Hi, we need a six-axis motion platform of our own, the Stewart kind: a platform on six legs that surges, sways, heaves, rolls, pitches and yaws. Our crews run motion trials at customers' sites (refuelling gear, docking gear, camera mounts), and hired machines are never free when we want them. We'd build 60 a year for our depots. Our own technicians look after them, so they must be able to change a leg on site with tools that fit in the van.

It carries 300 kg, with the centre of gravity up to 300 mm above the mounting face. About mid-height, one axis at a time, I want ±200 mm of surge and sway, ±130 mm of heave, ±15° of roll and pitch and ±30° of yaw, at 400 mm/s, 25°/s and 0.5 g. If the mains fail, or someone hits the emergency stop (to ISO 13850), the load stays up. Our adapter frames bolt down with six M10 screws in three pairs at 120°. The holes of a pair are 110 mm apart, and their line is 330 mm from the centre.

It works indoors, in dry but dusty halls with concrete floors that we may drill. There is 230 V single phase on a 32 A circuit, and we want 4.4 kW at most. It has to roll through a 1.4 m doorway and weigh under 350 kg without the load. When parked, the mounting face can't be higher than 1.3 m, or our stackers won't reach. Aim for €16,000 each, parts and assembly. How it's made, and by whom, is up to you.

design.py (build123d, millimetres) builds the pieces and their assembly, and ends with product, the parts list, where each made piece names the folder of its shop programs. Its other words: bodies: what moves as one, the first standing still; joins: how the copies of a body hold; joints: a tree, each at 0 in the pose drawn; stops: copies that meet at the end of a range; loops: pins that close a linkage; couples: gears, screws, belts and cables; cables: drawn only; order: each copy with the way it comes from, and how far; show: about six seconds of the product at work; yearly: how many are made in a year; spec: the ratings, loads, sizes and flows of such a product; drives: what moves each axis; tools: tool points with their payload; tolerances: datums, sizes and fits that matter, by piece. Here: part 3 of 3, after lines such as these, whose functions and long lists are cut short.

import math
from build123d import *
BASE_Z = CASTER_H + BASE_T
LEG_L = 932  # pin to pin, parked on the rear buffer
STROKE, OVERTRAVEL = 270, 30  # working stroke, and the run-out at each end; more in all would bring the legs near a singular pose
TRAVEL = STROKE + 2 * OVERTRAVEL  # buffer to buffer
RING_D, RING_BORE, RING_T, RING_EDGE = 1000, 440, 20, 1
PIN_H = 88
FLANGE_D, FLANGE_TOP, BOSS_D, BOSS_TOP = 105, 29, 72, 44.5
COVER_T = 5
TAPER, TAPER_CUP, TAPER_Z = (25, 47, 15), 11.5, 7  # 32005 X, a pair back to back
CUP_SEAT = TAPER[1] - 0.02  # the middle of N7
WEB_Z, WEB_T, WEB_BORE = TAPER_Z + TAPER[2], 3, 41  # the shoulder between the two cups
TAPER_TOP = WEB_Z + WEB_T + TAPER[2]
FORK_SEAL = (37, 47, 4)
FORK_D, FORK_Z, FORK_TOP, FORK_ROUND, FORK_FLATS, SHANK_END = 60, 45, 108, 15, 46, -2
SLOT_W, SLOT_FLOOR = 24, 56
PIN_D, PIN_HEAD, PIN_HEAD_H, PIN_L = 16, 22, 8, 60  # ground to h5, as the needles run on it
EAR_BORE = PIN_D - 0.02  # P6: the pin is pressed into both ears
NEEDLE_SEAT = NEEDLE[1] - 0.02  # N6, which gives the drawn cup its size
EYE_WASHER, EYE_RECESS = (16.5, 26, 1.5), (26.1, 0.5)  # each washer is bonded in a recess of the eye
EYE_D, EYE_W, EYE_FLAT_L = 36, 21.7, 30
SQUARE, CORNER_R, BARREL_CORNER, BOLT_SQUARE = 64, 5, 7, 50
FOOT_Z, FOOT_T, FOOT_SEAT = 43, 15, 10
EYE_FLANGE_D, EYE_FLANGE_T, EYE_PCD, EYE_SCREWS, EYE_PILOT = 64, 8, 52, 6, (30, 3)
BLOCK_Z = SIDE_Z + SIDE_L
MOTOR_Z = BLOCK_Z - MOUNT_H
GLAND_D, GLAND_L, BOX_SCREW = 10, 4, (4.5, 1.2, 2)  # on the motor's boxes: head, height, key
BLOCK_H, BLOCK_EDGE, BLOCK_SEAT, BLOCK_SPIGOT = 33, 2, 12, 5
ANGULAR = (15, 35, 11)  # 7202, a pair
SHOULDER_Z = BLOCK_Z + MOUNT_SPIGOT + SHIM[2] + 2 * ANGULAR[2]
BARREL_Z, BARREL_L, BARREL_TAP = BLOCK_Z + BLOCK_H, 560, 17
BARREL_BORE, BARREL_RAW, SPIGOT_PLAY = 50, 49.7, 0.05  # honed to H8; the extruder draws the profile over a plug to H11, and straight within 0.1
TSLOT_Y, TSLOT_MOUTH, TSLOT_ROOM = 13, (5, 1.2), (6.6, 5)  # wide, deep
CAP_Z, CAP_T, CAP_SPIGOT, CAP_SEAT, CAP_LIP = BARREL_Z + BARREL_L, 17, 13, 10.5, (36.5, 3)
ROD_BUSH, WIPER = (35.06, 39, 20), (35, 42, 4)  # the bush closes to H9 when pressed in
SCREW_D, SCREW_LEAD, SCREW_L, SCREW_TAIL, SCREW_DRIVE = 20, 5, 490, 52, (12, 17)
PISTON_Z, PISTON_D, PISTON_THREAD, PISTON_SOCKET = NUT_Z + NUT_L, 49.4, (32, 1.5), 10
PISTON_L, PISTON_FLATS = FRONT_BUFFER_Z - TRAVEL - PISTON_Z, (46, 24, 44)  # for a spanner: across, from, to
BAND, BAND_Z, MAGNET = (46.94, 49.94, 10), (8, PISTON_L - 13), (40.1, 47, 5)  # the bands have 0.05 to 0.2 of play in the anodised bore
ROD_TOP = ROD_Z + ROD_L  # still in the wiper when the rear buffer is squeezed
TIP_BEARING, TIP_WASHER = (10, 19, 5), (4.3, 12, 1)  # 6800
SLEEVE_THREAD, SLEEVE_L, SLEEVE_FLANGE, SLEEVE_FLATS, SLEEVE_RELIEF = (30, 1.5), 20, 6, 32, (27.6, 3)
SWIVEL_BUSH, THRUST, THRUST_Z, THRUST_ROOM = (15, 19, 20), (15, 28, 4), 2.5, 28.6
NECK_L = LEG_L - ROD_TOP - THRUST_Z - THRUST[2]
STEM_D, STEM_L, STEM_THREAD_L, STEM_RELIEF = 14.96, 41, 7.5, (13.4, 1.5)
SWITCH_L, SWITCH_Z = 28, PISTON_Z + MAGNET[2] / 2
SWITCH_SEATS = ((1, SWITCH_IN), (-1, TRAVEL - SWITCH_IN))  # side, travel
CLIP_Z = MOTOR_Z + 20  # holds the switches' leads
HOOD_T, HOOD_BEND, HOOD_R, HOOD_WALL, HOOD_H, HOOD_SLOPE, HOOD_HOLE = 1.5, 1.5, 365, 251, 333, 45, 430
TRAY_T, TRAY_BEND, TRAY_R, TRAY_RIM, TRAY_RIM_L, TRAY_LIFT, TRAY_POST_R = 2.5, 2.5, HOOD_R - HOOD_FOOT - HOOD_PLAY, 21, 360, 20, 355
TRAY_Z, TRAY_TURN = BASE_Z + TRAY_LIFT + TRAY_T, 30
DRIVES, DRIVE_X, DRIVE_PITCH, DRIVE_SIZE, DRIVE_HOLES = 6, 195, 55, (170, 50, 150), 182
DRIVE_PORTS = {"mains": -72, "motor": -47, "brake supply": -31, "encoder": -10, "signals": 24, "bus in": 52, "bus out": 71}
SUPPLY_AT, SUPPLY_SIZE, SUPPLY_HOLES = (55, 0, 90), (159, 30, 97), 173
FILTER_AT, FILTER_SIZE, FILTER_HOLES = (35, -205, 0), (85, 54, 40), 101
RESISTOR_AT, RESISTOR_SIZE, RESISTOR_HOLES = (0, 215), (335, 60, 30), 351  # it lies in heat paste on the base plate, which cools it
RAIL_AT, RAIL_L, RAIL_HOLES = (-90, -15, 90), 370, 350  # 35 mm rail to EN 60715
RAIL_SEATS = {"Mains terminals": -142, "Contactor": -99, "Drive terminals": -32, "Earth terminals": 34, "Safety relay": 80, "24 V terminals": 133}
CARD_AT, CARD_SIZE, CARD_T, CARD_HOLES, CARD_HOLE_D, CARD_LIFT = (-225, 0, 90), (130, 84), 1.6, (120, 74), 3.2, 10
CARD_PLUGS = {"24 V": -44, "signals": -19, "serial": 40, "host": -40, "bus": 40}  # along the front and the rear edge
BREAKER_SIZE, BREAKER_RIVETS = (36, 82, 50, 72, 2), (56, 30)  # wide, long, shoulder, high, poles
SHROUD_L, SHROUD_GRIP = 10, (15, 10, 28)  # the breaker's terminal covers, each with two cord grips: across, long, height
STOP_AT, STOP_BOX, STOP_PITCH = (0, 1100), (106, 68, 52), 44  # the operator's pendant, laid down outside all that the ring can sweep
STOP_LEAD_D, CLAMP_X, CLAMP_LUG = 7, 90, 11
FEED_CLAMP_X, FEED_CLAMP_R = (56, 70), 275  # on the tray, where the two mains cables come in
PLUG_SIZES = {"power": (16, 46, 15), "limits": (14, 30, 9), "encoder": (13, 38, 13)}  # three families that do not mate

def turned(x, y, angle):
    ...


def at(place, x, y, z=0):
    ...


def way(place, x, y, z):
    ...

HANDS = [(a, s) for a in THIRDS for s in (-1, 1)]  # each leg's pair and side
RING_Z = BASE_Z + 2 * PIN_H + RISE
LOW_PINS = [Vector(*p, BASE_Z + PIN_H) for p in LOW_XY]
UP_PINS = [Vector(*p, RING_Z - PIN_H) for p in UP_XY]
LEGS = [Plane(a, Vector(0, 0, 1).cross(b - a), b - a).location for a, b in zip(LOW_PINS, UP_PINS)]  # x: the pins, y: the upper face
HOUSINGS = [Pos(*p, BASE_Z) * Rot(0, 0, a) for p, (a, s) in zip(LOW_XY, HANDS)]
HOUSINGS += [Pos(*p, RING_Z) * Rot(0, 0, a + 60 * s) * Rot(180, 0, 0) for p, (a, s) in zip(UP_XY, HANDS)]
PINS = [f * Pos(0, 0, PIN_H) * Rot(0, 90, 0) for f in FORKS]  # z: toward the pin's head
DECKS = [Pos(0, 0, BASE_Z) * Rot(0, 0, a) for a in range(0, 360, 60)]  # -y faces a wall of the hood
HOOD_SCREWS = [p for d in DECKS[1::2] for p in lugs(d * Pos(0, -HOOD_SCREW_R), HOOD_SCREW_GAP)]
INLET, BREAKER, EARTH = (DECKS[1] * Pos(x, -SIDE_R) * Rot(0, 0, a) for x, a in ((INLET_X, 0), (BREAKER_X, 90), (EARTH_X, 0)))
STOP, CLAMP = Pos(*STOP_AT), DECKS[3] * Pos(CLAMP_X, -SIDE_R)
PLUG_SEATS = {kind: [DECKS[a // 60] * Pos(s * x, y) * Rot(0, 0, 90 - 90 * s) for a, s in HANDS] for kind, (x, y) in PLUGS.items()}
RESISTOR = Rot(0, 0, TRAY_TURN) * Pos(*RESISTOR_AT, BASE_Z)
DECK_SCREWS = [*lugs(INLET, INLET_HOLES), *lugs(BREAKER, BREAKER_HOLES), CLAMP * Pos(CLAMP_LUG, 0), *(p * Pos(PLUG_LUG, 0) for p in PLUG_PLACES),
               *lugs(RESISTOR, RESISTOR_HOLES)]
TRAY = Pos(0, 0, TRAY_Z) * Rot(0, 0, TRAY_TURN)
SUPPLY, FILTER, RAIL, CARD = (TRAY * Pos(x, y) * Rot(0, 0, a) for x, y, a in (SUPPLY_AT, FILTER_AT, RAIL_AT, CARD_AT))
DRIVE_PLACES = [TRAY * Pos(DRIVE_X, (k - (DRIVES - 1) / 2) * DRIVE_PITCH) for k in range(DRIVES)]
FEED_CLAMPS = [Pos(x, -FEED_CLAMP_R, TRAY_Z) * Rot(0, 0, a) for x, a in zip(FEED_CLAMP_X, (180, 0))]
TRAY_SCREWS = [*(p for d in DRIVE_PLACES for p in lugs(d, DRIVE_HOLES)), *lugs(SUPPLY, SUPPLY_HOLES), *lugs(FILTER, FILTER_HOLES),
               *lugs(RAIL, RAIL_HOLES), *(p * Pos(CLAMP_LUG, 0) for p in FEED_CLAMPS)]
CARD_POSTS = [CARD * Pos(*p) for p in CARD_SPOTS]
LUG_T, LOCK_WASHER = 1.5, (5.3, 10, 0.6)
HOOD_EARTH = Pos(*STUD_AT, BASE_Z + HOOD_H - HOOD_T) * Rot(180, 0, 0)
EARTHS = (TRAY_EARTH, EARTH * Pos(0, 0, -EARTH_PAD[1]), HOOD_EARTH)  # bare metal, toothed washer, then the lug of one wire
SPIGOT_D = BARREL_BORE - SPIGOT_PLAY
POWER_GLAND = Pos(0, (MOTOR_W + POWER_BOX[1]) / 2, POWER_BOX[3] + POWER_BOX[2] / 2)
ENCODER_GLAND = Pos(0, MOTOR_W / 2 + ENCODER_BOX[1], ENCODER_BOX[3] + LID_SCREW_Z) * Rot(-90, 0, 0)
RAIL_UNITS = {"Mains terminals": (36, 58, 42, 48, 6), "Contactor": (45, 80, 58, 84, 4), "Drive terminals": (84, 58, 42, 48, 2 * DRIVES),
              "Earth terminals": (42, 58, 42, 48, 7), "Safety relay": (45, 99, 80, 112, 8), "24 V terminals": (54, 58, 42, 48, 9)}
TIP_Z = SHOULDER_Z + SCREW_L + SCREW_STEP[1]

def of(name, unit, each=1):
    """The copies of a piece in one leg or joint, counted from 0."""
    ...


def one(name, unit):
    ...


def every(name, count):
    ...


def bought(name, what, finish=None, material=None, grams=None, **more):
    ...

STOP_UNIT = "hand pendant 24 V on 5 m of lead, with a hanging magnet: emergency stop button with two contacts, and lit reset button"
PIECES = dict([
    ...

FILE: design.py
    bought("Reset button", STOP_UNIT, "#2460b8 plastic", "PC V0", 20), bought("Lead clamp", "screw-down cable clamp for 7 mm", "black plastic", "PA6", 1),
    bought("Inline plug", "in-line power plug pair, 6 poles at 6.35, 600 V 15 A, coding pins set for its leg, with cable clamps and holder", "#ece8dc plastic", "PA6 V0", 14),
    bought("Encoder plug", "in-line signal plug pair, 9 poles at 4.14, 50 V 3 A, coding pins set for its leg, with cable clamps and holder", "#ece8dc plastic", "PA6 V0", 9),
    bought("Switch plug", "in-line sensor plug pair, 4 poles at 2.5, 50 V 3 A, coding pins set for its leg, with cable clamps and holder", "black plastic", "PA6 V0", 5),
    bought("Earth lug", "earth ring terminal M5, 6 mm2", "zinc steel", "copper", 2),
    bought("Toothed washer", "toothed lock washer DIN 6798 A M5", "zinc steel", "steel", 0.2),
])


def fork_body(j):
    return [one(n, j) for n in ("Fork", "Fork tab washer", "Fork nut", "Cross pin", "Pin nut")] + of("Swivel bearing cone", j, 2)


def counted(i, **pieces):
    return [copy for name, each in pieces.items() for copy in of(name.replace("_", " "), i, each)]


BODIES = {"base": ["Base plate-1"],
          "ring": ["Top ring-1", *(c for j in range(6, 12) for c in counted(j, Joint_cover=1, Joint_housing=1, Joint_screw=8, Swivel_bearing_cup=2, Fork_seal=1))]}
JOINTS, LOOPS, STOPS, COUPLES, DRIVEN, JOINS = [], [], [], [], [], []
# A leg
#   thrust: 1.91 and 5.7 N m on a lead of 5, at 90%. Rated thrust lasts to 250 mm/s (3000 rpm); from there the motor gives its 600 W, so 1080 N at 500 mm/s, and 4300 N at peak
#     rotor, coupling and screw count as 195 kg more a leg; with them a sideways sine of 0.6 g asks 2790 N at its peak and 1650 N rms
#   brake: 2 N m holds 2510 N, and 2790 N with the screw's friction; the worst set of legs on their buffers asks 2680 N, and clears the hood by 38
#   limits: one switch stops all six legs at peak torque, 28 before the buffer; only parking, at 10 mm/s, passes the lower ones
#     the stop takes 7 from the ring's rated 500 mm/s, and 27 if the ring runs away sideways at 850 mm/s, with a leg at 500
#   buffers: rated for 13.5 (rear) and 16.5 (front), solid at 17 and 21. If the mains fail at the switch, the brakes close in 30 ms and leave them 6 at most at rated speed,
#     and 11 in that sideways run; with no brake at all, 12 in heave and 14 sideways. Their 11 kN stay under the 15 kN that ball nut and bearings bear at rest
THRUST_RATED, THRUST_PEAK, LEG_SPEED = 2160, 6440, 500
for i, leg in enumerate(LEGS):
    n, along, across, upright = i + 1, way(leg, 0, 0, 1), way(leg, 1, 0, 0), (0, 0, 1)
    BODIES |= {
        f"lower fork {n}": fork_body(i),
        f"cylinder {n}": counted(i, Barrel=1, Lower_eye=1, Needle_bearing=1, Eye_washer=2, Spring_washer=6, Eye_screw=6, Foot_plate=1, Foot_screw=4, Spacer=2, Side_plate=2, Side_screw=12,
                                 Servo_motor=1, Motor_screw=4, Coupling_housing=1, Housing_screw=4, Bearing_block=1, Block_screw=4, Screw_bearing_outer=2, Bearing_shim=1, Journal_seal=1,
                                 Rear_buffer=1, Buffer_washer=1, Breather=2, Grease_nipple=1, Limit_switch=2, Lead_clip=1, Front_cap=1, Cap_screw=4, Front_buffer=1, Rod_bush=1, Rod_wiper=1),
        f"screw {n}": counted(i, Ball_screw=1, Motor_shaft=1, Coupling=1, Screw_bearing_inner=2, Journal_tab_washer=1, Journal_nut=1, Tip_bearing_inner=1, Tip_washer=1, Tip_screw=1),
        f"guide {n}": counted(i, Tip_guide=1, Tip_bearing_outer=1),
        f"rod {n}": counted(i, Rod=1, Ball_nut=1, Piston=1, Ring_magnet=1, Guide_band=2, Guide_key=1, Swivel_sleeve=1, Swivel_bush=1, Thrust_bearing_race=2),
        f"eye {n}": counted(i, Upper_eye=1, Thrust_bearing_cage=2, Backing_washer=1, Stem_tab_washer=1, Stem_nut=1) + counted(i + 6, Needle_bearing=1, Eye_washer=2),
        f"upper fork {n}": fork_body(i + 6)}
    JOINTS += [  # the loops limit the passive hinges; from buffer to buffer the lower swivels turn 85 degrees at most, the lower pins lean 51 and the upper ones 79
        {"name": f"lower swivel {n}", "type": "hinge", "on": "base", "moves": f"lower fork {n}", "at": LOW_PINS[i], "axis": upright},
        {"name": f"lower pin {n}", "type": "hinge", "on": f"lower fork {n}", "moves": f"cylinder {n}", "at": LOW_PINS[i], "axis": across},
        {"name": f"leg {n}", "type": "slide", "on": f"cylinder {n}", "moves": f"rod {n}", "at": at(leg, 0, 0, CAP_Z), "axis": along, "range": [0, TRAVEL]},
        {"name": f"motor {n}", "type": "hinge", "on": f"cylinder {n}", "moves": f"screw {n}", "at": at(leg, 0, 0, SHOULDER_Z), "axis": along},
        {"name": f"tip bearing {n}", "type": "hinge", "on": f"screw {n}", "moves": f"guide {n}", "at": at(leg, 0, 0, TIP_Z + TIP_BEARING[2] / 2), "axis": along},
        {"name": f"rod swivel {n}", "type": "hinge", "on": f"rod {n}", "moves": f"eye {n}", "at": at(leg, 0, 0, ROD_TOP), "axis": along},
        {"name": f"upper pin {n}", "type": "hinge", "on": f"eye {n}", "moves": f"upper fork {n}", "at": UP_PINS[i], "axis": across}]
    if i == 0:
        JOINTS.append({"name": "upper swivel 1", "type": "hinge", "on": "upper fork 1", "moves": "ring", "at": UP_PINS[i], "axis": upright})
    else:
        LOOPS += [{"between": [f"upper fork {n}", "ring"], "at": at(HOUSINGS[i + 6], 0, 0, z), "axis": upright} for z in (TAPER_Z + 2, TAPER_TOP - 2)]  # the two bearings
    STOPS += [{"joint": f"leg {n}", "at": end, "between": [one(a, i), one(b, i)]}
              for end, a, b in ((0, "Ball nut", "Buffer washer"), (TRAVEL, "Piston", "Front buffer"))]
    COUPLES.append({"follows": f"motor {n}", "drive": f"leg {n}", "ratio": -360 / SCREW_LEAD, "between": [one("Ball screw", i), one("Ball nut", i)], "unit": True})
    DRIVEN.append({"joint": f"leg {n}", "by": [one("Servo motor", i), one("Motor shaft", i)], "rated": THRUST_RATED, "peak": THRUST_PEAK, "speed": LEG_SPEED, "brake": True})
    JOINS += [[one(a, i), one(b, i), how] for a, b, how in (
        ("Needle bearing", "Lower eye", "press"), ("Journal seal", "Bearing block", "press"), ("Rod bush", "Front cap", "press"), ("Rod wiper", "Front cap", "press"),
        ("Swivel bush", "Swivel sleeve", "press"), ("Rear buffer", "Bearing block", "glue"), ("Front buffer", "Front cap", "glue"), ("Ring magnet", "Piston", "glue"),
        ("Buffer washer", "Rear buffer", "glue"), ("Tip bearing outer", "Tip guide", "press"), ("Lead clip", "Coupling housing", "glue"),
        ("Coupling", "Motor shaft", "clamp"), ("Coupling", "Ball screw", "clamp"))]
    JOINS += [[one(a, i), one(b, i), "glue"] for a, b in (  # thread lock, where a thread carries torque, turns or keeps a setting
        ("Ball nut", "Piston"), ("Rod", "Piston"), ("Swivel sleeve", "Rod"), ("Tip screw", "Ball screw"), ("Journal nut", "Ball screw"), ("Stem nut", "Upper eye"))]
    JOINS += [[one("Needle bearing", i + 6), one("Upper eye", i), "press"], *([s, one("Barrel", i), "clamp"] for s in of("Limit switch", i, 2))]
JOINS += [[ring, one("Joint housing", j), "press"] for j in range(12) for ring in counted(j, Fork_seal=1, Swivel_bearing_cup=2)]
JOINS += [[one("Fork nut", j), one("Fork", j), "glue"] for j in range(12)]  # thread lock
JOINS += [[one("Cross pin", j), one("Fork", j), "press"] for j in range(12)]
JOINS += [[washer, one(("Lower eye", "Upper eye")[j // 6], j % 6), "glue"] for j in range(12) for washer in of("Eye washer", j, 2)]  # retaining compound
PANELS = [one(("Cable panel", "Vent panel")[k % 2], k // 2) for k in range(6)]
JOINS += [[p, other, "weld"] for k, p in enumerate(PANELS) for other in ("Hood top-1", PANELS[k - 1])]  # TIG corner seams, ground flush
JOINS += [[one("Edge trim", k), one("Cable panel", k), "clamp"] for k in range(3)]
CLINCHED = every("Gear nut", len(TRAY_SCREWS)) + every("Card nut", len(CARD_POSTS)) + ["Tray earth nut-1"]
JOINS += [[nut, "Hood top-1", "press"] for nut in every("Handle nut", 4) + every("Lid nut", 6) + ["Earth stud-1"]]
JOINS += [[nut, one("Vent panel", k), "press"] for k in range(3) for nut in of("Hood nut", k, 2)]
JOINS += [[nut, "Tray-1", "press"] for nut in CLINCHED]
JOINS += [[f"{name}-1", "Rail-1", "clamp"] for name in RAIL_UNITS] + [["Main switch-1", "Breaker rail-1", "clamp"]]
JOINS += [[plug, one("Servo drive", k), "press"] for k in range(DRIVES) for plug in of("Drive plug", k, 2)]  # pushed in, and held by two jack screws


# ---------------------------------------------------------------- order of assembly
def put(copies, side=None, travel=60):
    return {"put": [copies] if isinstance(copies, str) else copies, **({"from": side, "travel": travel} if side is not None else {})}


def group(name, steps):
    return {"group": name, "steps": steps}


def joint_steps(j):
    """The fork's nut sets the preload of the two taper bearings, and is locked by the tab that meets one of its slots."""
    up = way(HOUSINGS[j], 0, 0, 1)
    pairs = list(zip(of("Swivel bearing cup", j, 2), of("Swivel bearing cone", j, 2)))
    return [put(one("Joint housing", j)), put(list(pairs[0]), -up, 25), put(list(pairs[1]), up, 25), put(one("Fork seal", j), up, 10),
            put(one("Fork", j), up, 50), put(one("Fork tab washer", j), -up, 20), put(one("Fork nut", j), -up, 20), put(one("Joint cover", j), -up, 20)]


def eye_steps(j, travel):
    head = way(PINS[j], 0, 0, 1)
    return [put(one("Needle bearing", j), way(LEGS[j % 6], 1, 0, 0), travel), *(put(washer, head * s, travel) for washer, s in zip(of("Eye washer", j, 2), (-1, 1)))]

def leg_steps(i):
    """Ball nut and rod are drawn into the piston by their flats, at 80 N m, and the sleeve into the rod at 35 N m against the guide key.
    The stem's nut takes the play out of the two thrust bearings, and is locked by its tab washer before the sleeve goes into the rod."""
    out, side, face = (way(LEGS[i], *d) for d in ((0, 0, 1), (1, 0, 0), (0, 1, 0)))
    bearings = list(zip(of("Screw bearing outer", i, 2), of("Screw bearing inner", i, 2)))
    thrusts = list(zip(of("Thrust bearing race", i, 2), of("Thrust bearing cage", i, 2)))
    screws = of("Side screw", i, 12)
    return [
        group(f"piston {i + 1}", [put(one("Piston", i)), put(one("Ring magnet", i), -out, 15), {"put": of("Guide band", i, 2), "in_place": "wound"}, put(one("Guide key", i), -face, 15)]),
        group(f"cap {i + 1}", [put(one("Front cap", i)), put(one("Rod bush", i), out, 35), put(one("Rod wiper", i), out, 15), put(one("Front buffer", i), -out, 15)]),
        group(f"lower eye {i + 1}", [put(one("Lower eye", i)), *eye_steps(i, 50)]),
        group(f"guide {i + 1}", [put(one("Tip guide", i)), put(counted(i, Tip_bearing_outer=1, Tip_bearing_inner=1), out, 15)]),
        group(f"sleeve {i + 1}", [put(one("Swivel sleeve", i)), put(one("Swivel bush", i), out, 35)]),
        group(f"swivel {i + 1}", [put(one("Upper eye", i)), *eye_steps(i + 6, 35), put(list(thrusts[1]), -out, 45), put(f"@sleeve {i + 1}", -out, 45),
                                  put(list(thrusts[0]), -out, 20), put(one("Backing washer", i), -out, 20), put(one("Stem tab washer", i), -out, 15), put(one("Stem nut", i), -out, 15)]),
        group(f"leg {i + 1}", [
            put(one("Bearing block", i)), put(one("Journal seal", i), out, 15), put(one("Rear buffer", i), out, 15), put(one("Buffer washer", i), out, 15),
            *(put(list(pair), -out, 35) for pair in bearings[::-1]),
            put([one("Ball screw", i), one("Ball nut", i)], out, 110), put(one("Journal tab washer", i), -out, 40), put(one("Journal nut", i), -out, 40),
            put(f"@piston {i + 1}", out, 480),
            put(f"@guide {i + 1}", out, 20), put(one("Tip washer", i), out, 10), put(one("Tip screw", i), out, 20), put(one("Rod", i), out, 440),
            put(one("Barrel", i), out, 590), put(of("Block screw", i, 4), -out, 50), put(of("Limit switch", i, 2), out, 540),
            put(f"@cap {i + 1}", out, 90), put(of("Cap screw", i, 4), out, 35), put(f"@swivel {i + 1}", out, 40),
            put(of("Breather", i, 2) + of("Grease nipple", i), face, 15),
            put(one("Bearing shim", i), -out, 40), put(one("Coupling housing", i), -out, 40), put(of("Housing screw", i, 4), -out, 85),
            put(one("Lead clip", i), -face, 10), put(one("Coupling", i), -out, 60),
            put([one("Servo motor", i), one("Motor shaft", i)], -out, 40), put(of("Motor screw", i, 4), -out, 160),
            *(step for k, s in enumerate((1, -1)) for step in (put(one("Side plate", 2 * i + k), side * s, 20), put(screws[6 * k:6 * k + 6], side * s, 30))),
            put(of("Spacer", i, 2), -out, 20), put(one("Foot plate", i), -out, 20), put(of("Foot screw", i, 4), -out, 40),
            put(f"@lower eye {i + 1}", -out, 20), put(of("Spring washer", i, 6), -out, 75), put(of("Eye screw", i, 6), -out, 75)])]


def pin_steps(j):
    """The pin's thread slips through the first ear and lines up the eye; a C-frame then presses the shank home."""
    head = way(PINS[j], 0, 0, 1)
    return [put(one("Cross pin", j), head, 62), put(one("Pin nut", j), -head, 18)]


ABOVE, BELOW = (0, 0, 1), (0, 0, -1)
GEAR_SCREWS = every("Gear screw with nylon patch", len(TRAY_SCREWS) + len(DECK_SCREWS))
ON_TRAY, ON_DECK = GEAR_SCREWS[:len(TRAY_SCREWS)], GEAR_SCREWS[len(TRAY_SCREWS):]
ORDER = [
    *(group(f"wall {k + 1}", [put(one("Vent panel", k)), put(of("Hood nut", k, 2), ABOVE, 12)]) for k in range(3)),
    group("hood", [put("Hood top-1"), *(put(f"@wall {k // 2 + 1}" if k % 2 else PANELS[k], way(d, 0, -1, 0), 30) for k, d in enumerate(DECKS)), put(every("Handle nut", 4) + every("Lid nut", 6), BELOW, 10),
                   put("Earth stud-1", ABOVE, 12), put("Toothed washer-3", BELOW, 12), put("Earth lug-3", BELOW, 12), put("Earth nut-1", BELOW, 12),
                   put(every("Handle", 2), ABOVE, 10), put(every("Handle screw", 4), ABOVE, 15),
                   put(every("Lid sleeve", 6), ABOVE, 10), put("Hood lid-1", ABOVE, 15), put(every("Lid screw", 6), ABOVE, 20), put(every("Edge trim", 3), BELOW, 80)]),
    group("tray", [put("Tray-1"), put(CLINCHED, BELOW, 10),
                   put(every("Servo drive", DRIVES) + ["Power supply-1", "Mains filter-1", "Rail-1", "Toothed washer-1"], ABOVE, 20),
                   put("Earth lug-1", ABOVE, 20), put(ON_TRAY[:-len(FEED_CLAMPS)] + ["Earth screw-1"], ABOVE, 170),
                   *(put(f"{name}-1", way(RAIL, -1, 0, 0), RAIL_L) for name in reversed(RAIL_UNITS)),  # slid on; their spring feet also clip on and off from above
                   put(["Lead clamp-2", "Lead clamp-3"], ABOVE, 20), put(ON_TRAY[-len(FEED_CLAMPS):], ABOVE, 170),
                   put(every("Drive plug", 2 * DRIVES), ABOVE, 20), put(every("Card post", 6), ABOVE, 15), put("Control card-1", ABOVE, 15), put(every("Card screw", 6), ABOVE, 15)]),
    *(group(f"joint {j + 1}", joint_steps(j)) for j in range(12)),
    *(step for i in range(6) for step in leg_steps(i)),
    group("ring", [put("Top ring-1"), *(put(f"@joint {j + 1}", BELOW, 20) for j in range(6, 12)), put(every("Joint screw", 96)[48:], BELOW, 110)]),
    *(group(f"tie {k + 1}", [put(one("Floor plate", k)), put(one("Tie post", k), ABOVE, 10)]) for k in range(6)),
    put("Base plate-1"),
    *(put(counted(k, Caster_plate=1, Caster_body=1, Caster_wheel=1, Caster_foot=1, Caster_adjuster=1), BELOW, 20) for k in range(3)),
    put(every("Caster screw", 12), BELOW, 130),
    put(every("Tray post", 6), ABOVE, 20), put("@tray", ABOVE, 40), put(every("Tray screw", 6), ABOVE, 45), put("Braking resistor-1", ABOVE, 40),
    put(["Mains inlet-1", "Breaker rail-1", "Toothed washer-2", "Lead clamp-1", *counted(0, Inline_plug=6, Switch_plug=6, Encoder_plug=6)], ABOVE, 20),
    put("Earth lug-2", ABOVE, 20), put(ON_DECK + ["Earth screw-2"], ABOVE, 100), put("Main switch-1", way(BREAKER, -1, 0, 0), 70),
    put("@hood", ABOVE, 260), put(every("Hood washer", len(HOOD_SCREWS)), BELOW, 20), put(every("Hood screw", len(HOOD_SCREWS)), BELOW, 60),
    *(put(f"@joint {j + 1}", ABOVE, 20) for j in range(6)), put(every("Joint screw", 48), ABOVE, 110),
    *(step for i in range(6) for step in (put(f"@leg {i + 1}", way(LEGS[i], 0, 0, 1), 60), *pin_steps(i))),  # propped until the ring is pinned on
    put("@ring", ABOVE, 80),
    *(step for j in range(6, 12) for step in pin_steps(j)),
    put(["Stop box-1", "Stop button-1", "Reset button-1"], ABOVE, 20),
    *(put(f"@tie {k + 1}", BELOW, 10) for k in range(6)),  # on site: the floor plates are shimmed level and anchored, and the casters let the base down on the posts
    *({"put": [one(name, k)], "path": [(0, 0, lift), (*turned(0, 120, a), 0)]} for k, (a, s) in enumerate(HANDS) for name, lift in (("Tie washer", 10), ("Tie screw", 145))),
]

# The controller's envelope, about mid-height and one axis at a time: 265 mm of surge, 280 of sway, 147 of heave, 19 degrees of roll, 18 of pitch and 35 of yaw,
#   at up to 500 mm/s and 30 degrees a second of the ring.
# A leg in line with a swivel would lock that joint, so no pose is allowed in which one leans less than LEAST_LEAN to the base's or the ring's axis.
#   Jogging moves the ring, never one leg, and the card holds the pose that the six encoders give to the same limit.
MID_HEIGHT, LEAST_LEAN = 185, 5


def pose(x=0, y=0, z=0, roll=0, pitch=0, yaw=0):
    """The six travels that carry the ring to an allowed pose about its middle height."""
    home = Pos(0, 0, RING_Z)
    moved = Pos(x, y, z + MID_HEIGHT) * home * Rot(roll, pitch, yaw) * home.inverse()
    legs = [at(moved, *top) - low for low, top in zip(LOW_PINS, UP_PINS)]
    assert all(OVERTRAVEL <= leg.length - LEG_L <= OVERTRAVEL + STROKE for leg in legs), "past the stroke"
    assert all(leg.get_angle(axis) >= LEAST_LEAN for leg in legs for axis in (Vector(ABOVE), way(moved, *ABOVE))), "too near a swivel's axis"
    return {f"leg {i + 1}": round(leg.length - LEG_L, 1) for i, leg in enumerate(legs)}


# Supply rails
#   230 V AC, 32 A, on 6 mm2: mains inlet, main switch C32, filter, terminals, contactor, drive terminals; six motors at rated power and the 24 V supply draw 4400 W, 31 A
#   outside the hood, L and N are sheathed single-core cables (IEC 60204-1, 13.5.1), held by the glands of inlet and main switch and by a clamp each on the tray
#   each drive has its own 10 A fuse and 1.5 mm2 wires from the drive terminals
#   earth: from the inlet to the earth terminals, and from there one wire each to base plate, tray, hood, filter, supply and every drive; the motors through their leads
#   24 V DC, 6.5 A: power supply, fused terminals; six brakes 0.4 A each, drive logic 1.8 A, contactor 0.2 A, safety relay 0.2 A, control card and reset lamp 0.2 A
#   brake supply, 24 V, 2.4 A: a fused terminal of its own, a delayed contact of the safety relay, then the six drives' brake inputs; nothing else feeds a brake
#   DC link, 325 V (380 V when braking): shared by the six drives, with one braking resistor
# Each leg n has drive n
#   motor (4.5 A, 14 A peak) and brake: the drive's motor and brake outputs, by the power lead (4 x 0.75 and 2 x 0.5 mm2) and the in-line plug of 600 V 15 A
#   encoder: the drive's encoder input, by the encoder lead and the encoder plug; two limit switches: the drive's signal input, by the switch plug
# The pendant hangs at the operator's place, outside the ring's sweep and 0.6 to 1.7 m high (ISO 13850). Its stop button, in series with the outside loop at the inlet
#   and the resistor's thermal switch, opens the safety relay: the drives stop and set their brakes at once. 0.2 s later its contacts cut torque enable, contactor
#   and brake supply, so that every brake closes even if its drive hangs or its output sticks
# Only the pendant's reset button, in series with the contactor's mirror contact, closes the relay again
# The control card reads the safety relay, lights the reset button's lamp, and runs the drives over EtherCAT; the host reaches it through the inlet
def cable(d, colour, *points):
    """A cable through points, each on the base unless it is (body, point). A lead of several cores ends at one terminal"""
    points = [p if isinstance(p, tuple) else ("base", p) for p in points]
    spots = [p for body, p in points]
    steps = [(b - a).normalized() for a, b in zip(spots, spots[1:])]
    ways = [steps[0], *((a + b).normalized() for a, b in zip(steps, steps[1:])), steps[-1]]
    return {"d": d, "finish": f"{colour} rubber", "through": [[body, p, w] for (body, p), w in zip(points, ways)]}


def port(k, name, up=0, x=0, y=0):
    """A point over a plug of drive k."""
    top = {"mains": 16, "motor": 16, "encoder": 32, "signals": 32}.get(name, 12)
    return at(DRIVE_PLACES[k], DRIVE_PORTS[name] + x, y, DRIVE_SIZE[2] + top + up)


def terminal(name, pole, side):
    wide, long, shoulder, high, poles = RAIL_UNITS[name]
    return at(RAIL, RAIL_SEATS[name] + (pole + 0.5) * wide / poles - wide / 2, side * long * 0.39, shoulder - 4)


def cord_grip(pole, side):
    """Out of a gland of the main switch."""
    wide, long, shoulder, high, poles = BREAKER_SIZE
    return [at(BREAKER, (pole + 0.5) * wide / poles - wide / 2, side * (long / 2 + SHROUD_L + SHROUD_GRIP[1] + out), SHROUD_GRIP[2]) for out in (0, 12)]


def into_card(name, aside=0):
    """Down beside the card and into a socket at its edge."""
    side, high = (1, 6) if name in ("host", "bus") else (-1, 3.5)
    return [at(CARD, CARD_PLUGS[name] + aside, side * (CARD_SIZE[1] / 2 + out), CARD_LIFT + CARD_T + high + up) for out, up in ((34, 45), (20, 4), (-4, 0))]


def above(p, z):
    return Vector(p.X, p.Y, TRAY_Z + z)


def bow(d, colour, a, z, b, *then):
    """A wire that rises from one terminal to a height over the tray and comes down on another."""
    rise = min((b - a).length / 3, 30)
    return cable(d, colour, a, above(a, z - rise), above((a + b) / 2, z), above(b, z - rise), b, *then)


def through_notch(deck, x, z=38):
    """From inside the hood to outside."""
    return [at(deck, x, -HOOD_R + 35, z + 6), at(deck, x, -HOOD_R, z), at(deck, x, -HOOD_R - 35, z - 8)]


def tray_edge(angle, z):
    """Just inside the tray's rim, clear of the hood's feet as they drop past."""
    return Vector(*turned(min((TRAY_R - 10) / math.cos(math.radians(angle % 60 - 30)), TRAY_R + 15), 0, angle), z)


def trunk(i, lane, name, kind, d):
    """From drive i round the edge of the tray and out under the hood to an in-line plug."""
    (a, s), drive, seat = HANDS[i], DRIVE_PLACES[i], PLUG_SEATS[kind][i]
    deck, y, x = DECKS[a // 60], (lane - 1) * 11, s * (11 + 22 * lane)
    points = [port(i, name), port(i, name, 18), at(drive, DRIVE_PORTS[name] + 35, y, 232 - 8 * lane), at(drive, 92, y, 222 - 8 * lane), at(drive, 122, y, 165)]
    if a != 120:
        turn, z, foot = (-1 if a == 0 else 1), BASE_Z + 36 + 8 * (lane + 3 * (i % 2)), at(drive, 124, y, 80)
        start, stop = math.degrees(math.atan2(foot.Y, foot.X)) + 12 * turn, a - 90 - 20 * turn
        points += [foot, *(tray_edge(start + (stop - start) * k / 4, z) for k in range(5)), at(deck, x - 30 * turn, -300, z - BASE_Z)]
    else:
        points += [at(deck, (x + s * 25) / 2, -312, 100)]
    inner = at(seat, 0, s * PLUG_SIZES[kind][1] / 2, PLUG_SIZES[kind][2] / 2)
    return cable(d, "black", *points, *through_notch(deck, x), inner + way(deck, 0, 30, 0), inner)


def leads(i):
    """The loops from a cylinder down to its plugs, with slack for the whole swing of the lower joint."""
    (a, s), deck = HANDS[i], DECKS[HANDS[i][0] // 60]
    on = lambda x, y, z: (f"cylinder {i + 1}", at(LEGS[i], x, y, z))
    plug = lambda kind, x=0: [at(PLUG_SEATS[kind][i], x, -s * (PLUG_SIZES[kind][1] / 2 + out), PLUG_SIZES[kind][2] / 2 + out / 8) for out in (22, 0)]
    power_z, encoder_y, encoder_z = MOTOR_Z + POWER_GLAND.position.Z + GLAND_L, ENCODER_GLAND.position.Y + GLAND_L, MOTOR_Z + ENCODER_GLAND.position.Z
    out = [cable(7, "black", on(0, 37, power_z), on(0, 38, power_z + 14), on(s * 18, 56, 180), on(s * 52, 68, 160), on(s * 62, 70, 100),
                 at(deck, s * 15, -690, 120), at(deck, s * 13, -700, 55), at(deck, s * 13, -665, 16), *plug("power")),
           cable(6, "black", on(0, encoder_y, encoder_z), on(0, encoder_y + 16, encoder_z), on(-s * 35, 76, 84), on(-s * 80, 58, 62),
                 at(deck, s * 195, -680, 75), at(deck, s * 165, -650, 20), *plug("encoder"))]
    for side, z in SWITCH_SEATS:
        for core in (-1, 1):
            slot, y, x = side * (SQUARE / 2 - 3), core - TSLOT_Y, side * (4 + core)
            out.append(cable(2, "black", on(slot, y, SWITCH_Z + z - SWITCH_L / 2), on(slot, y, BARREL_Z + 34), on(slot, y, BARREL_Z + 24), on(side * 35, y, BARREL_Z + 4),
                             on(side * 36, core - 28, BARREL_Z - 14 - core), on(side * 18 + x, -36, BLOCK_Z), on(side * 2 + x, -34.6, CLIP_Z + 14), on(side * 2 + x, -34.6, CLIP_Z - 6),
                             on(x, -40, 165), at(deck, s * 135 + x, -490, 150), at(deck, s * 110 + x, -445, 95 + x), at(deck, s * 68 + x, -470, 60 + x),
                             at(deck, s * 50 + x, -540, 48), at(deck, s * 54 + x, -588, 36), at(deck, s * 76 + x, -596, 20 + x / 2), *plug("limits", x)))
    return out + [trunk(i, 0, "motor", "power", 7), trunk(i, 1, "signals", "limits", 4.5), trunk(i, 2, "encoder", "encoder", 6)]


def from_side(x, z):
    """From the right side of the base plate, along the hood, round its corner and in by the front notch."""
    return [*(at(DECKS[1], along, -HOOD_R - 6, z) for along in (-130, -190, -236)), at(DECKS[0], 165, -HOOD_R - 48, z), at(DECKS[0], x + 40, -HOOD_R - 58, z + 12),
            *through_notch(DECKS[0], x, 51)[::-1]]


def earth(point):
    """The earth terminals' points, one for each wire; the first seven face the drives."""
    return terminal("Earth terminals", point % 7, -1 if point < 7 else 1)


def onto(end, z):
    return above(end, z), end


FEED, BRANCH, SHEATHED = 4.8, 3, STOP_LEAD_D  # wires of 6 and 1.5 mm2, and 6 mm2 with a sheath
EARTH_WIRE, CLAMP_Z = "#8fae2a", LUG_T + STOP_LEAD_D / 2
CABLES = [c for i in range(6) for c in leads(i)]
for pole, colour in enumerate(("red", "blue")):
    y, x, z = 12 * pole - 6, FEED_CLAMP_X[pole], TRAY_Z - BASE_Z + CLAMP_Z
    line, filtered = (at(FILTER, s * 32, 2 * y, FILTER_SIZE[2] + 10) for s in (1, -1))
    CABLES += [
        cable(SHEATHED, colour, at(INLET, -51, -7, 25 - 0.7 * y), at(INLET, -65, -7, 25 - 0.7 * y), at(INLET, -130, y - 30, 28 - y / 2), *cord_grip(pole, -1)[::-1]),
        cable(SHEATHED, colour, *cord_grip(pole, 1), at(DECKS[0], 205 - y, 1.5 * y - 452, 26), at(DECKS[0], 120, y - 452, 46), at(DECKS[0], 66 + y, y - 425, 53),
              *(at(DECKS[0], 58 + 0.7 * y, out - HOOD_R, 51) for out in (-22, 6)), *(at(DECKS[0], x, out - FEED_CLAMP_R, z) for out in (-20, -8, 7, 12)),
              above(Vector(x, 36 - FEED_CLAMP_R), 30), above(Vector(x + 4, 42 - FEED_CLAMP_R), 75), above((line + Vector(x, 42 - FEED_CLAMP_R)) / 2, 108), *onto(line, 75)),
        bow(FEED, colour, filtered, 110, terminal("Mains terminals", 3 * pole, -1)),
        bow(FEED, colour, terminal("Mains terminals", 3 * pole, 1), 115, terminal("Contactor", pole, -1)),
        bow(FEED, colour, terminal("Contactor", pole, 1), 110, terminal("Drive terminals", DRIVES * pole, 1)),
        *(bow(BRANCH, colour, terminal("Drive terminals", DRIVES * pole + k, -1), 200 + 6 * pole, port(k, "mains", y=y)) for k in range(DRIVES)),
        bow(2.8, colour, terminal("Mains terminals", 3 * pole + 1, -1), 145, at(SUPPLY, -66 + 9 * pole, 0, SUPPLY_SIZE[2] + 10)),
        bow(2.8, colour, at(SUPPLY, -26 + 9 * pole, 0, SUPPLY_SIZE[2] + 10), 150, terminal("24 V terminals", 4 * pole, -1)),
        bow(2.4, colour, terminal("24 V terminals", 4 * pole, 1), 130, *into_card("24 V", 4 * pole - 2)),
        bow(2.4, colour, terminal("24 V terminals", 4 * pole + 1, -1), 135, terminal("Safety relay", 6 + pole, -1)),
        bow(2.4, colour, terminal("Safety relay", pole, 1), 125, terminal("Contactor", 2 + pole, 1)),  # coil
        *(bow(2.4, colour, port(k, "brake supply", y=y + 2), 190, port(k + 1, "brake supply", y=y - 2)) for k in range(DRIVES - 1)),
        bow(2.4, "grey", terminal("Safety relay", pole, -1), 125, terminal("Contactor", 2 + pole, -1)),  # mirror contact
        bow(3, "white", at(RESISTOR, 155, y, RESISTOR_SIZE[2] - 3), 215, port(DRIVES - 1, "mains", x=-7, y=y))]
TRAY_LUG, EARTH_LUG, HOOD_LUG = (at(p, 14, 0, LOCK_WASHER[2] + 5) for p in EARTHS)
COIL = [at(STOP, *(Vector(-230, -110) + Vector(*turned(120 - k / 2, 0, -20 - 45 * k), STOP_LEAD_D * (0.5 + k / 8)))) for k in range(39)]  # the rest of the pendant's lead
CABLES += [
    cable(FEED, EARTH_WIRE, at(INLET, -51, 2, 16), at(INLET, -75, 3, 18), at(DECKS[1], -60, -392, 26), *from_side(36, 26), at(DECKS[0], 10, -260, 90), *onto(earth(7), 110)),
    cable(FEED, EARTH_WIRE, EARTH_LUG, EARTH_LUG + Vector(0, 0, 16), at(DECKS[1], -18, -404, 34), at(DECKS[1], -70, -385, 20), *from_side(44, 20), at(DECKS[0], 0, -260, 80), *onto(earth(8), 120)),
    bow(FEED, EARTH_WIRE, TRAY_LUG, 100, earth(9)),
    cable(FEED, EARTH_WIRE, HOOD_LUG, at(HOOD_EARTH, 16, 0, 30), at(HOOD_EARTH, 30, 0, 200), at(HOOD_EARTH, -30, -10, 240), at(HOOD_EARTH, -80, -50, 170),  # slack to lift the hood
          *onto(earth(10), 150)),
    bow(FEED, EARTH_WIRE, earth(11), 160, at(FILTER, -32, 0, FILTER_SIZE[2] + 10)),
    bow(2.8, EARTH_WIRE, earth(6), 140, at(SUPPLY, -48, 0, SUPPLY_SIZE[2] + 10)),
    *(bow(BRANCH, EARTH_WIRE, earth(k), 212, port(k, "mains", x=-7)) for k in range(DRIVES)),
    *(bow(6, "black", port(k, "mains", x=7, y=5), 190, port(k + 1, "mains", x=7, y=-5)) for k in range(DRIVES - 1)),  # DC link, two cores
    bow(4, "white", at(RESISTOR, -155, 0, RESISTOR_SIZE[2] - 3), 160, terminal("Safety relay", 7, 1)),  # the resistor's thermal switch
    bow(6, "black", terminal("24 V terminals", 2, -1), 250, port(DRIVES - 1, "signals", y=3)),  # the drives' logic only
    bow(2.4, "red", terminal("24 V terminals", 3, 1), 135, terminal("Safety relay", 4, 1)),  # brake supply, to the delayed contact
    bow(2.4, "red", terminal("Safety relay", 4, -1), 230, port(0, "brake supply", y=-8)),  # and on from it
    bow(2.4, "blue", terminal("24 V terminals", 7, -1), 230, port(DRIVES - 1, "brake supply", y=8)),  # the brakes' return
    bow(5, "grey", terminal("Safety relay", 3, -1), 250, port(0, "signals", y=-3)),  # quick stop and torque enable
    *(bow(5, "grey", port(k, "signals", y=3), 212, port(k + 1, "signals", y=-3)) for k in range(DRIVES - 1)),
    bow(4.5, "grey", terminal("Safety relay", 2, 1), 125, *into_card("signals")),  # the relay's state, and the lamp's pair on to the pendant
    bow(5.5, "#3f9fe0", port(2, "bus in"), 290, *into_card("bus")),
    *(bow(5.5, "#3f9fe0", port(a, "bus out"), 200 + 20 * abs(a - b), port(b, "bus in")) for a, b in ((2, 1), (1, 0), (0, 3), (3, 4), (4, 5))),
    cable(5.5, "#3f9fe0", at(INLET, -51, 8, 25), at(INLET, -85, 12, 32), at(DECKS[1], -70, -380, 32), *from_side(24, 32), at(DECKS[0], -40, -250, 90),
          at(TRAY, -250, -110, 90), *into_card("host")),
    cable(5, "grey", at(INLET, -51, 2, 34), at(INLET, -85, 4, 42), at(DECKS[1], -70, -378, 42), *from_side(8, 39), at(DECKS[0], -15, -240, 130),
          *onto(terminal("Safety relay", 3, 1), 140)),  # the outside loop
    cable(STOP_LEAD_D, "grey", at(STOP, -STOP_BOX[0] / 2 - 15, 0, STOP_BOX[2] / 2), at(STOP, -130, 0, 30), *COIL[::-1],  # two stop channels, reset and lamp
          at(CLAMP, 10, -340, 4 - BASE_Z), at(CLAMP, 0, -190, 6 - BASE_Z), at(CLAMP, 0, -105, -55), at(CLAMP, 0, -55, 6), at(CLAMP, 0, -6, CLAMP_Z), at(CLAMP, 0, 6, CLAMP_Z),
          at(CLAMP, 22, 34, 16), at(CLAMP, 80, 36, 26), at(DECKS[4], -170, -HOOD_R - 45, 24), at(DECKS[4], -50, -HOOD_R - 62, 40),
          *through_notch(DECKS[4], 0, 50)[::-1], at(TRAY, -165, 265, 55), at(TRAY, -205, 220, 120),  # round the resistor's end
          *onto(terminal("Safety relay", 5, 1), 150)),
]


def seat(point, size):
    return {"at": point, "size": size, "ra": 0.8}


def cheeks(x, y, z):
    """Two faces that set the eye's end play in its fork: 0.22 to 0.48, with washers sold up to 0.05 thin."""
    return [{"at": [s * x, y, z], "place": 0.02} for s in (-1, 1)]


N6, P6 = [-0.004, 0.009], [-0.006, 0.005]  # 22 N6 and 16 P6, about the sizes as drawn
EYE_FEATURES = [seat([0, NEEDLE_SEAT / 2, 0], N6), *cheeks(EYE_W / 2 - EYE_RECESS[1], EYE_RECESS[0] / 2 - 0.8, 0)]
TOLERANCES = {name: {"general": "ISO 2768-mK", "datums": datums, "features": features} for name, datums, features in (
    ("Joint housing", [[BOSS_D / 2, 0, COVER_T], [CUP_SEAT / 2, 0, WEB_Z - 5]], [seat([CUP_SEAT / 2, 0, z], "JS7") for z in (WEB_Z - 5, WEB_Z + WEB_T + 5)]),
    ("Fork", [[FORK_SEAL[0] / 2 - 1, 0, TAPER_TOP], [TAPER[0] / 2, 0, TAPER_Z + TAPER[2]]],
     [seat([TAPER[0] / 2, 0, TAPER_Z + TAPER[2]], "js6"), *(seat([s * (FORK_FLATS / 2 - 5), EAR_BORE / 2, PIN_H], P6) for s in (-1, 1)), *cheeks(SLOT_W / 2, PIN_D, PIN_H)]),
    ("Cross pin", [[PIN_HEAD / 2 - 1, 0, 0], [PIN_D / 2, 0, -FORK_FLATS / 2]], [{"at": [PIN_D / 2, 0, -FORK_FLATS / 2], "size": "h5", "ra": 0.2}]),
    ("Lower eye", [[EYE_D / 2, 0, FOOT_Z], [EYE_PILOT[0] / 2, 0, FOOT_Z + 1]], EYE_FEATURES),
    ("Upper eye", [[THRUST[1] / 2, 0, -NECK_L], [STEM_D / 2, 0, -NECK_L - SLEEVE_L / 2]], EYE_FEATURES),
    ("Bearing block", [[SQUARE / 2 - 3, 0, BLOCK_H], [SPIGOT_D / 2, 0, BLOCK_H + 2]],
     [seat([ANGULAR[1] / 2, 0, BLOCK_H / 2], "H7"), seat([SPIGOT_D / 2, 0, BLOCK_H + 2], "js8")]),
    ("Barrel", [[0, SQUARE / 2 - 3, 0], [BARREL_BORE / 2, 0, BARREL_L / 4]], [{"at": [BARREL_BORE / 2, 0, BARREL_L / 4], "size": "H8", "position": 0.1, "ra": 0.4}]),
    ("Piston", [[PISTON_D / 2 - 3, 0, PISTON_L], [BAND[0] / 2, 0, BAND_Z[1] + 5]], [seat([BAND[0] / 2, 0, z + 5], "h8") for z in BAND_Z]),
    ("Front cap", [[SQUARE / 2 - 3, 0, 0], [SPIGOT_D / 2, 0, -CAP_SPIGOT / 2]], [seat([ROD_BUSH[1] / 2, 0, 0], "H7"), seat([SPIGOT_D / 2, 0, -CAP_SPIGOT / 2], "js8")]))}

product = {
    "name": "Six-axis Stewart motion platform",
    "yearly": 60,
    "pieces": PIECES,
    "bodies": BODIES,
    "joins": JOINS,
    "joints": JOINTS,
    "stops": STOPS,
    "loops": LOOPS,
    "couples": COUPLES,
    "drives": DRIVEN,
    "tools": [{"on": "Top ring-1", "at": [0, 0, RING_Z + RING_T], "payload_kg": 300}],
    "tolerances": TOLERANCES,
    "cables": CABLES,
    "order": ORDER,
    "show": [{"move": pose(z=145), "seconds": 1}, {"move": pose(roll=18), "seconds": 0.8}, {"move": pose(pitch=15), "seconds": 0.8}, {"move": pose(x=200), "seconds": 0.8},
             {"move": pose(y=-200), "seconds": 0.8}, {"move": pose(yaw=25), "seconds": 0.8}, {"move": dict.fromkeys(pose(), 0), "seconds": 1}],
    "spec": {"grams": 290000, "volts": 230, "watts": 4400},
}
